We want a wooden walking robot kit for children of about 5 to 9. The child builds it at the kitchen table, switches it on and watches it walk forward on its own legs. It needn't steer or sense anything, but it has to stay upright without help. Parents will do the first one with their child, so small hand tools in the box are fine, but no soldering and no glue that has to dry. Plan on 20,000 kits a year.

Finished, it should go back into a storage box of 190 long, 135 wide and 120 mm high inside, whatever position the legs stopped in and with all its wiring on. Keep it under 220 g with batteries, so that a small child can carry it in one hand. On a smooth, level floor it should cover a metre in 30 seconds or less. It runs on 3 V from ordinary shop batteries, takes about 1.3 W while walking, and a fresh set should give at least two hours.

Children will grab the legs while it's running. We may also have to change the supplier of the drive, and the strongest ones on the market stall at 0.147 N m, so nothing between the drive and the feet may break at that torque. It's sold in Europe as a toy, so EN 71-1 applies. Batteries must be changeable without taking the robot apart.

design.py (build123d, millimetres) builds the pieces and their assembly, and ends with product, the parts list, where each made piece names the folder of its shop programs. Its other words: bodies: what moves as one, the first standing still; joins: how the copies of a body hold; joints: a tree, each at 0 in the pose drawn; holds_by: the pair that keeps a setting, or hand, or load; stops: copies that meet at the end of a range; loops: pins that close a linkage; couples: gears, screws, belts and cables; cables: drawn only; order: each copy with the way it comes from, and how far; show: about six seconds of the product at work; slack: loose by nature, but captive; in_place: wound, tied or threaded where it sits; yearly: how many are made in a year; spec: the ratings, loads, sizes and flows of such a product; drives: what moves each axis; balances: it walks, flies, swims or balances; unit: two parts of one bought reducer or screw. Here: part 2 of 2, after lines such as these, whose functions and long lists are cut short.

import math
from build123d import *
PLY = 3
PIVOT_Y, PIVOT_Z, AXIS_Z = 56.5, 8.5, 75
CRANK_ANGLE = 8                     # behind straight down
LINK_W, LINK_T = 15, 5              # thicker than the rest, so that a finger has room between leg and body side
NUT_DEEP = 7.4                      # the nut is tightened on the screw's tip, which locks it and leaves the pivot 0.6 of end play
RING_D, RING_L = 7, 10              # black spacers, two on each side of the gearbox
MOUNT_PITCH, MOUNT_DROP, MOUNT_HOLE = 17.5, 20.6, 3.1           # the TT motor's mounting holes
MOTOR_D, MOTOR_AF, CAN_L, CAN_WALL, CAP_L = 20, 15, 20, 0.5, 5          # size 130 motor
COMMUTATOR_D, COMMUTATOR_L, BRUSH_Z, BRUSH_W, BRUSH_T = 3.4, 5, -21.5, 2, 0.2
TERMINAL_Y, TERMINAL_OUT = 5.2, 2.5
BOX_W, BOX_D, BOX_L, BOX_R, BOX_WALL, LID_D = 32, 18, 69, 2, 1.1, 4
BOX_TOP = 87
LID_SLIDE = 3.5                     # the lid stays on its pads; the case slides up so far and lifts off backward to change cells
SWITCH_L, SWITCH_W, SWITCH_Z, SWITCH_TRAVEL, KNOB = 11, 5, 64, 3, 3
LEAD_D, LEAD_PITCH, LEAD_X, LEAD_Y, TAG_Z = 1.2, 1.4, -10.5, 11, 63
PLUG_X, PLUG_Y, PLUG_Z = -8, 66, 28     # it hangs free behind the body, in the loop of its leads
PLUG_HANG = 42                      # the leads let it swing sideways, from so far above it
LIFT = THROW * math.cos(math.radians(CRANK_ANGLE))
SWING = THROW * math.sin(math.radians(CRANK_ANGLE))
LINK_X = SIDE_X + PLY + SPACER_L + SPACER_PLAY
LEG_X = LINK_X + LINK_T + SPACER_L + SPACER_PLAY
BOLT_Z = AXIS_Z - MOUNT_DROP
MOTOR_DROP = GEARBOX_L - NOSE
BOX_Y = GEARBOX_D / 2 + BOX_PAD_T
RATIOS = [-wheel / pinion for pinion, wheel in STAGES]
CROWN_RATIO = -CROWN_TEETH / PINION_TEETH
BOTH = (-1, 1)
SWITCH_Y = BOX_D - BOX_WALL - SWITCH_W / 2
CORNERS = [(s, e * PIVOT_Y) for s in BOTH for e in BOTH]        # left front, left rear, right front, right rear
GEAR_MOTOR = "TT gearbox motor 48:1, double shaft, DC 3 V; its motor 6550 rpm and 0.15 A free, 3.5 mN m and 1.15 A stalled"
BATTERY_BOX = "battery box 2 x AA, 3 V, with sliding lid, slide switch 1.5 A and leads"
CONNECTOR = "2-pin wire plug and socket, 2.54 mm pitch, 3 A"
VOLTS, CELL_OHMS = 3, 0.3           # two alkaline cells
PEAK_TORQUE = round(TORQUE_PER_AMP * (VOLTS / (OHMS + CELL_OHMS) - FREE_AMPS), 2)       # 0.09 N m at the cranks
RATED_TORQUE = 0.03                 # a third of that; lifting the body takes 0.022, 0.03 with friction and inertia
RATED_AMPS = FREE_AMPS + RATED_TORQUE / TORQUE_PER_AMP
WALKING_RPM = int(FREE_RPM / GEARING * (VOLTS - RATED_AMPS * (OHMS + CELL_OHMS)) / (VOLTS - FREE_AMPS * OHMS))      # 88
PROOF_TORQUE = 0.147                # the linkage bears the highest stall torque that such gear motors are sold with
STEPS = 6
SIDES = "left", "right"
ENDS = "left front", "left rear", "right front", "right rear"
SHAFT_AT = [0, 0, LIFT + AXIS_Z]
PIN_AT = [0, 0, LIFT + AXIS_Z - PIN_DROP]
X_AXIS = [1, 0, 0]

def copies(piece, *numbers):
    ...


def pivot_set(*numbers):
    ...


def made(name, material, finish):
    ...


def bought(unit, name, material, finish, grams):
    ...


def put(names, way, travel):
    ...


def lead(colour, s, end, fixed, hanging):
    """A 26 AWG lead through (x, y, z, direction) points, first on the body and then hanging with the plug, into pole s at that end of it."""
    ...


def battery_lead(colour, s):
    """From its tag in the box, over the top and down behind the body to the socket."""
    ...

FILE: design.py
def motor_lead(colour, s):
    """From its brush once round the left front spacer, which takes a pull off the solder, then in a wide loop behind the left crank to the plug."""
    gap = s * LEAD_PITCH
    tag_z, start, wrap = AXIS_Z - MOTOR_DROP + BRUSH_Z, -13.4 + gap, (RING_D + LEAD_D) / 2 + 0.1
    turn = [(k / 8, math.cos(k * math.pi / 4), math.sin(k * math.pi / 4)) for k in range(8)]
    return lead(colour, s, -1,
                [(-MOTOR_AF / 2 - TERMINAL_OUT, s * TERMINAL_Y, tag_z, (-1, 0, 0.4)),
                 (start, s * 1.5 - 3, 43, (0, -0.1, 1)),
                 *[(start - part * LEAD_PITCH, -MOUNT_PITCH / 2 + wrap * dy, BOLT_Z + wrap * dz, (-0.05, -dz, dy)) for part, dy, dz in turn],
                 (start - LEAD_PITCH - 0.2, -1, 55.5 - gap / 4, (-0.1, 1, 0.9)),
                 (-17.7, 10 + gap / 2, 64 - gap / 2, (0, 1, 0.7)),
                 (-18, 15.5 + gap / 2, 74, (-0.3, 0.4, 1)),
                 (-28.5 + gap / 2, 29 + gap / 2, 83.5 + gap / 3, (-0.5, 1, -0.1))],
                [(-30.5 + gap, 57 - gap, 42, (0, 0.1, -1)),
                 (-28 + gap, 56.5, 27 + gap / 2, (0.6, 0.1, -1))])


def link_steps(n, s):
    """A link goes on the body before the leg covers the head of its screw."""
    out, inward, name = [s, 0, 0], [-s, 0, 0], f"{ENDS[n - 1]} link"
    return [{"group": name, "steps": [{"put": copies("Link", n)}, put(copies("Pivot screw", n), out, 25), put(copies("Pivot spacer", n), inward, 25)]},
            put([f"@{name}"], out, 20),
            put(copies("Dome nut", n), inward, 15)]


def leg_steps(k):
    """One side's links, then its leg, which is bolted to its crank on the bench."""
    s, hip, feet = BOTH[k], 9 + k, (2 * k + 5, 2 * k + 6)
    out, inward, name = [s, 0, 0], [-s, 0, 0], f"{SIDES[k]} leg"
    return [*link_steps(2 * k + 1, s), *link_steps(2 * k + 2, s),
            {"group": name, "steps": [
                {"put": copies("Crank", k + 1)},
                put(copies("Pivot screw", hip), inward, 35),
                put(copies("Pivot spacer", hip), out, 25),
                put(copies("Leg", k + 1), out, 25),
                put(copies("Dome nut", hip), out, 15)]},
            # A crank is pushed on pointing up (the first is turned up again for the second), so that its flat back passes over
            # the motor support. It is then turned down with the output shaft, and its flange lies behind the support like a bayonet.
            {**put([f"@{name}"], out, 30), "turn": {"at": SHAFT_AT, "axis": X_AXIS, "angle": 180 - CRANK_ANGLE}},
            put(copies("Pivot spacer", *feet), [0, 0, -1], 15),
            put(copies("Pivot screw", *feet), inward, 25),
            put(copies("Dome nut", *feet), out, 15)]        # driven from outside, while a gripper holds the heads under the body


GEAR_MOTOR_COPIES = ["Left gearbox half-1", "Right gearbox half-1", *copies("Gearbox screw", 1, 2), "Gear pin-1", "Crown gear-1", "Second gear-1",
                     "Third gear-1", "Output shaft-1", "Motor can-1", "Motor end cap-1", "Motor strap-1", *copies("Magnet", 1, 2),
                     *copies("Brush", 1, 2), "Armature-1", *copies("Winding", 1, 2, 3), "Motor pinion-1"]
CASE_COPIES = ["Battery case-1", "Bridge contact-1", "Minus contact-1", "Plus contact-1", *copies("Cell spring", 1, 2), "Switch body-1", "Switch slider-1"]

product = {
    "name": "Plywood walking robot kit",
    "yearly": 20000,
    "pieces": {
        **made("Body side", "plywood", "maple"),
        **made("Bottom plate", "plywood", "maple"),
        **made("Top plate", "plywood", "maple"),
        **made("Motor support", "plywood", "maple"),
        **made("Leg", "plywood", "maple"),
        **made("Link", "plywood", "maple"),
        **made("Crank", "ABS", "black plastic"),
        **made("Face", "card", "#e6e6ee plastic"),
        **made("Grip pad", "foam", "black rubber"),
        **made("Box pad", "foam", "white plastic"),
        **made("Face dot", "foam", "white plastic"),
        **bought("ISO7380 M5x20", "Pivot screw", "PA6", "white plastic", 0.63),
        # Finger tight on the screw's tip (0.1 N m), the nut turns with its screw as one pin; the plywood drags on it with 0.005 N m at most
        **bought(f"DIN1587 M5x0.8, nylon, threaded to its floor, {NUT_DEEP} deep", "Dome nut", "PA6", "white plastic", 0.35),
        **bought("nylon spacer 7 x 5.2 x 4", "Pivot spacer", "PA6", "white plastic", 0.08),
        **bought("nylon spacer 7 x 3.2 x 10", "Motor spacer", "PA6", "black plastic", 0.35),
        "Motor bolt": {"bought": "ISO4762 M3x50", "finish": "zinc steel"},
        "Motor nut": {"bought": "ISO4032 M3", "finish": "zinc steel"},
        **bought("rubber band, 25 across, 2 x 2", "Lower band", "rubber NR", "#d9a010 plastic", 0.3),
        **bought("rubber band, 25 across, 2 x 2", "Upper band", "rubber NR", "#d9a010 plastic", 0.3),
        **bought(GEAR_MOTOR, "Left gearbox half", "ABS", "#ffd000 plastic", 3.7),
        **bought(GEAR_MOTOR, "Right gearbox half", "ABS", "#ffd000 plastic", 3.4),
        **bought(GEAR_MOTOR, "Gearbox screw", "cold-heading steel C10C", "zinc steel", 0.45),
        **bought(GEAR_MOTOR, "Gear pin", "hardened shaft steel", "steel", 0.45),
        **bought(GEAR_MOTOR, "Crown gear", "acetal (POM)", "white plastic", 0.45),
        **bought(GEAR_MOTOR, "Second gear", "acetal (POM)", "white plastic", 0.75),
        **bought(GEAR_MOTOR, "Third gear", "acetal (POM)", "white plastic", 0.55),
        **bought(GEAR_MOTOR, "Output shaft", "acetal (POM)", "white plastic", 1.6),
        **bought(GEAR_MOTOR, "Motor can", "steel DC01", "zinc steel", 5.8),
        **bought(GEAR_MOTOR, "Motor end cap", "PA6", "black plastic", 0.8),
        **bought(GEAR_MOTOR, "Motor strap", "PVC", "clear", 0.45),
        **bought(GEAR_MOTOR, "Magnet", "ferrite", "dark grey paint", 2),
        **bought(GEAR_MOTOR, "Brush", "phosphor bronze", "copper", 0.05),
        **bought(GEAR_MOTOR, "Armature", "electrical steel M400-50A", "steel", 4.8),
        **bought(GEAR_MOTOR, "Winding", "copper", "copper", 0.8),
        **bought(GEAR_MOTOR, "Motor pinion", "acetal (POM)", "white plastic", 0.07),
        **bought(BATTERY_BOX, "Battery case", "ABS", "black plastic", 6.1),
        **bought(BATTERY_BOX, "Battery lid", "ABS", "black plastic", 2.9),
        **bought(BATTERY_BOX, "Bridge contact", "steel DC01", "nickel", 0.85),
        **bought(BATTERY_BOX, "Minus contact", "steel DC01", "nickel", 0.35),
        **bought(BATTERY_BOX, "Plus contact", "steel DC01", "nickel", 0.45),
        **bought(BATTERY_BOX, "Cell spring", "spring steel", "nickel", 0.25),
        **bought(BATTERY_BOX, "Switch body", "steel DC01", "zinc steel", 0.5),
        **bought(BATTERY_BOX, "Switch slider", "acetal (POM)", "black plastic", 0.1),
        "Cell": {"bought": "CELL AA", "grams": 23},
        **bought(CONNECTOR, "Motor plug", "PA6", "black plastic", 0.3),
        **bought(CONNECTOR, "Battery socket", "PA6", "black plastic", 0.3),
    },
    # A pivot's screw, spacer and nut float in both holes; each set is listed with one of its two bodies
    "bodies": {
        "body": ["Bottom plate-1"],
        "cranks": ["Output shaft-1", *copies("Crank", 1, 2), *pivot_set(9, 10)],
        **{f"{side} leg": [f"Leg-{k + 1}", *pivot_set(2 * k + 5, 2 * k + 6)] for k, side in enumerate(SIDES)},
        **{f"{end} link": [f"Link-{k + 1}"] for k, end in enumerate(ENDS)},
        "third gear": ["Third gear-1"],
        "second gear": ["Second gear-1"],
        "crown gear": ["Crown gear-1"],
        "armature": ["Armature-1", *copies("Winding", 1, 2, 3), "Motor pinion-1"],
        "slider": ["Switch slider-1"],
        "plug": ["Motor plug-1", "Battery socket-1"],
    },
    # The pads and dots are self-adhesive
    "joins": [
        *[[crank, "Output shaft-1", "press"] for crank in copies("Crank", 1, 2)],
        *[[band, "Bottom plate-1", "tie"] for band in copies("Lower band", 1, 2)],
        *[[band, "Top plate-1", "tie"] for band in copies("Upper band", 1, 2)],
        *[[support, "Top plate-1", "snap"] for support in copies("Motor support", 1, 2)],
        *[[pad, "Top plate-1", "glue"] for pad in copies("Grip pad", 1, 2, 3, 4)],
        *[[pad, other, "glue"] for pad in copies("Box pad", 1, 2) for other in ("Left gearbox half-1", "Right gearbox half-1", "Battery lid-1")],
        *[[dot, "Face-1", "glue"] for dot in copies("Face dot", 1, 2, 3, 4)],
        *[[f"Face dot-{k}", f"Motor support-{k}", "glue"] for k in (1, 2)],
        *[[dot, "Bottom plate-1", "glue"] for dot in copies("Face dot", 3, 4)],
    ],
    "joints": [
        {"name": "crank", "type": "hinge", "on": "body", "moves": "cranks", "at": SHAFT_AT, "axis": X_AXIS},
        *[{"name": f"{side} hip", "type": "hinge", "on": "cranks", "moves": f"{side} leg", "at": [s * (LEG_X + PLY / 2), SWING, AXIS_Z], "axis": X_AXIS}
          for s, side in zip(BOTH, SIDES)],
        *[{"name": f"{end} pivot", "type": "hinge", "on": "body", "moves": f"{end} link", "at": [s * (LINK_X + LINK_T / 2), y, LIFT + PIVOT_Z], "axis": X_AXIS}
          for (s, y), end in zip(CORNERS, ENDS)],
        {"name": "third gear", "type": "hinge", "on": "body", "moves": "third gear", "at": PIN_AT, "axis": X_AXIS},
        {"name": "second gear", "type": "hinge", "on": "body", "moves": "second gear", "at": SHAFT_AT, "axis": X_AXIS},
        {"name": "crown gear", "type": "hinge", "on": "body", "moves": "crown gear", "at": PIN_AT, "axis": X_AXIS},
        {"name": "armature", "type": "hinge", "on": "body", "moves": "armature", "at": [0, 0, LIFT + AXIS_Z - MOTOR_DROP], "axis": [0, 0, 1]},
        {"name": "switch", "type": "slide", "on": "body", "moves": "slider", "at": [0, BOX_Y + SWITCH_Y, LIFT + BOX_TOP - BOX_L + SWITCH_Z], "axis": X_AXIS,
         "range": [0, SWITCH_TRAVEL], "holds_by": ["Switch slider-1", "Switch body-1"]},
        {"name": "plug", "type": "hinge", "on": "body", "moves": "plug", "at": [PLUG_X, PLUG_Y, LIFT + PLUG_Z + PLUG_HANG], "axis": [0, 1, 0], "slack": True},
    ],
    "stops": [{"joint": "switch", "at": at, "between": ["Switch slider-1", "Switch body-1"]} for at in (0, SWITCH_TRAVEL)],
    "loops": [{"between": [f"{end} link", f"{end.split()[0]} leg"], "at": [s * (LINK_X + LINK_T / 2), y + SWING, PIVOT_Z], "axis": X_AXIS}
              for (s, y), end in zip(CORNERS, ENDS)],
    "couples": [
        {"follows": "third gear", "drive": "crank", "ratio": RATIOS[2], "between": ["Third gear-1", "Output shaft-1"], "unit": True},
        {"follows": "second gear", "drive": "third gear", "ratio": RATIOS[1], "between": ["Second gear-1", "Third gear-1"], "unit": True},
        {"follows": "crown gear", "drive": "second gear", "ratio": RATIOS[0], "between": ["Crown gear-1", "Second gear-1"], "unit": True},
        {"follows": "armature", "drive": "crown gear", "ratio": CROWN_RATIO, "between": ["Motor pinion-1", "Crown gear-1"], "unit": True},
    ],
    "drives": [{"joint": "crank", "by": ["Motor can-1", "Armature-1"], "rated": RATED_TORQUE, "peak": PEAK_TORQUE, "speed": 6 * WALKING_RPM, "brake": False}],
    "balances": True,
    # One rail: 3 V from two AA cells in series, 0.15 A running free, 0.45 A lifting the body, 1.15 A at most stalled.
    # Plus contact, slide switch (the only stop), red lead, plug, brush, armature, other brush, black lead, plug, minus contact.
    # The kit has no driver, encoder, brake, sensor or fuse; the live side of the plug is the shrouded socket.
    # The 26 AWG leads bear 2 A, and none crosses a joint of the linkage.
    "cables": [battery_lead("red", 1), battery_lead("black", -1), motor_lead("red", 1), motor_lead("black", -1)],
    "order": [
        {"put": ["Bottom plate-1"]},
        put(["Body side-1"], [-1, 0, 0], 15),
        {"group": "deck", "steps": [{"put": ["Top plate-1"]}, put(copies("Grip pad", 1, 2), [0, 0, 1], 10), put(copies("Grip pad", 3, 4), [0, 0, -1], 10)]},
        put(["@deck"], X_AXIS, 15),
        put(["Body side-2"], X_AXIS, 15),
        {"put": copies("Lower band", 1, 2) + copies("Upper band", 1, 2), "in_place": "opened"},
        {"group": "motor block", "steps": [
            {"put": ["Motor support-2"]},
            put(copies("Motor bolt", 1, 2), X_AXIS, 55),
            put(copies("Motor spacer", 3, 4), [-1, 0, 0], 55),
            put(GEAR_MOTOR_COPIES, [-1, 0, 0], 55),
            put(copies("Motor spacer", 1, 2), [-1, 0, 0], 25),
            put(["Motor support-1"], [-1, 0, 0], 15),
            put(copies("Motor nut", 1, 2), [-1, 0, 0], 10)]},
        put(["@motor block"], [0, 1, 0], 110),
        *leg_steps(0), *leg_steps(1),
        put(copies("Box pad", 1, 2), [0, 1, 0], 30),
        {"group": "battery box", "steps": [{"put": CASE_COPIES}, put(["Cell-1"], [0, -1, 0], 20), put(["Cell-2"], [0, -1, 0], 20),
                                           {"put": ["Battery lid-1"], "path": [[0, 0, -LID_SLIDE], [0, -10, 0]]}]},
        put(["@battery box"], [0, 1, 0], 50),
        put(["Motor plug-1", "Battery socket-1"], [0, 1, 0], 30),
        {"group": "face", "steps": [{"put": ["Face-1"]}, put(["Face dot-1"], [-1, 0, 0], 5), put(["Face dot-2"], X_AXIS, 5), put(copies("Face dot", 3, 4), [0, 0, -1], 5)]},
        {"put": ["@face"], "path": [[0, 0, 5], [0, -45, 0]]},       # its flaps go in bent inward and are then pressed onto the supports
    ],
    "show": [{"move": {"switch": SWITCH_TRAVEL}, "seconds": 1}, {"move": {"crank": 360 * STEPS}, "seconds": 60 * STEPS / WALKING_RPM, "steady": True},
             {"move": {"switch": 0}, "seconds": 1}],
    "spec": {"size": [117, 150, 105], "grams": 190,     # the mass is an estimate
             "volts": VOLTS, "watts": round(VOLTS * RATED_AMPS, 1), "loads": [{"joint": "crank", "newton_metres": PROOF_TORQUE}]},
}
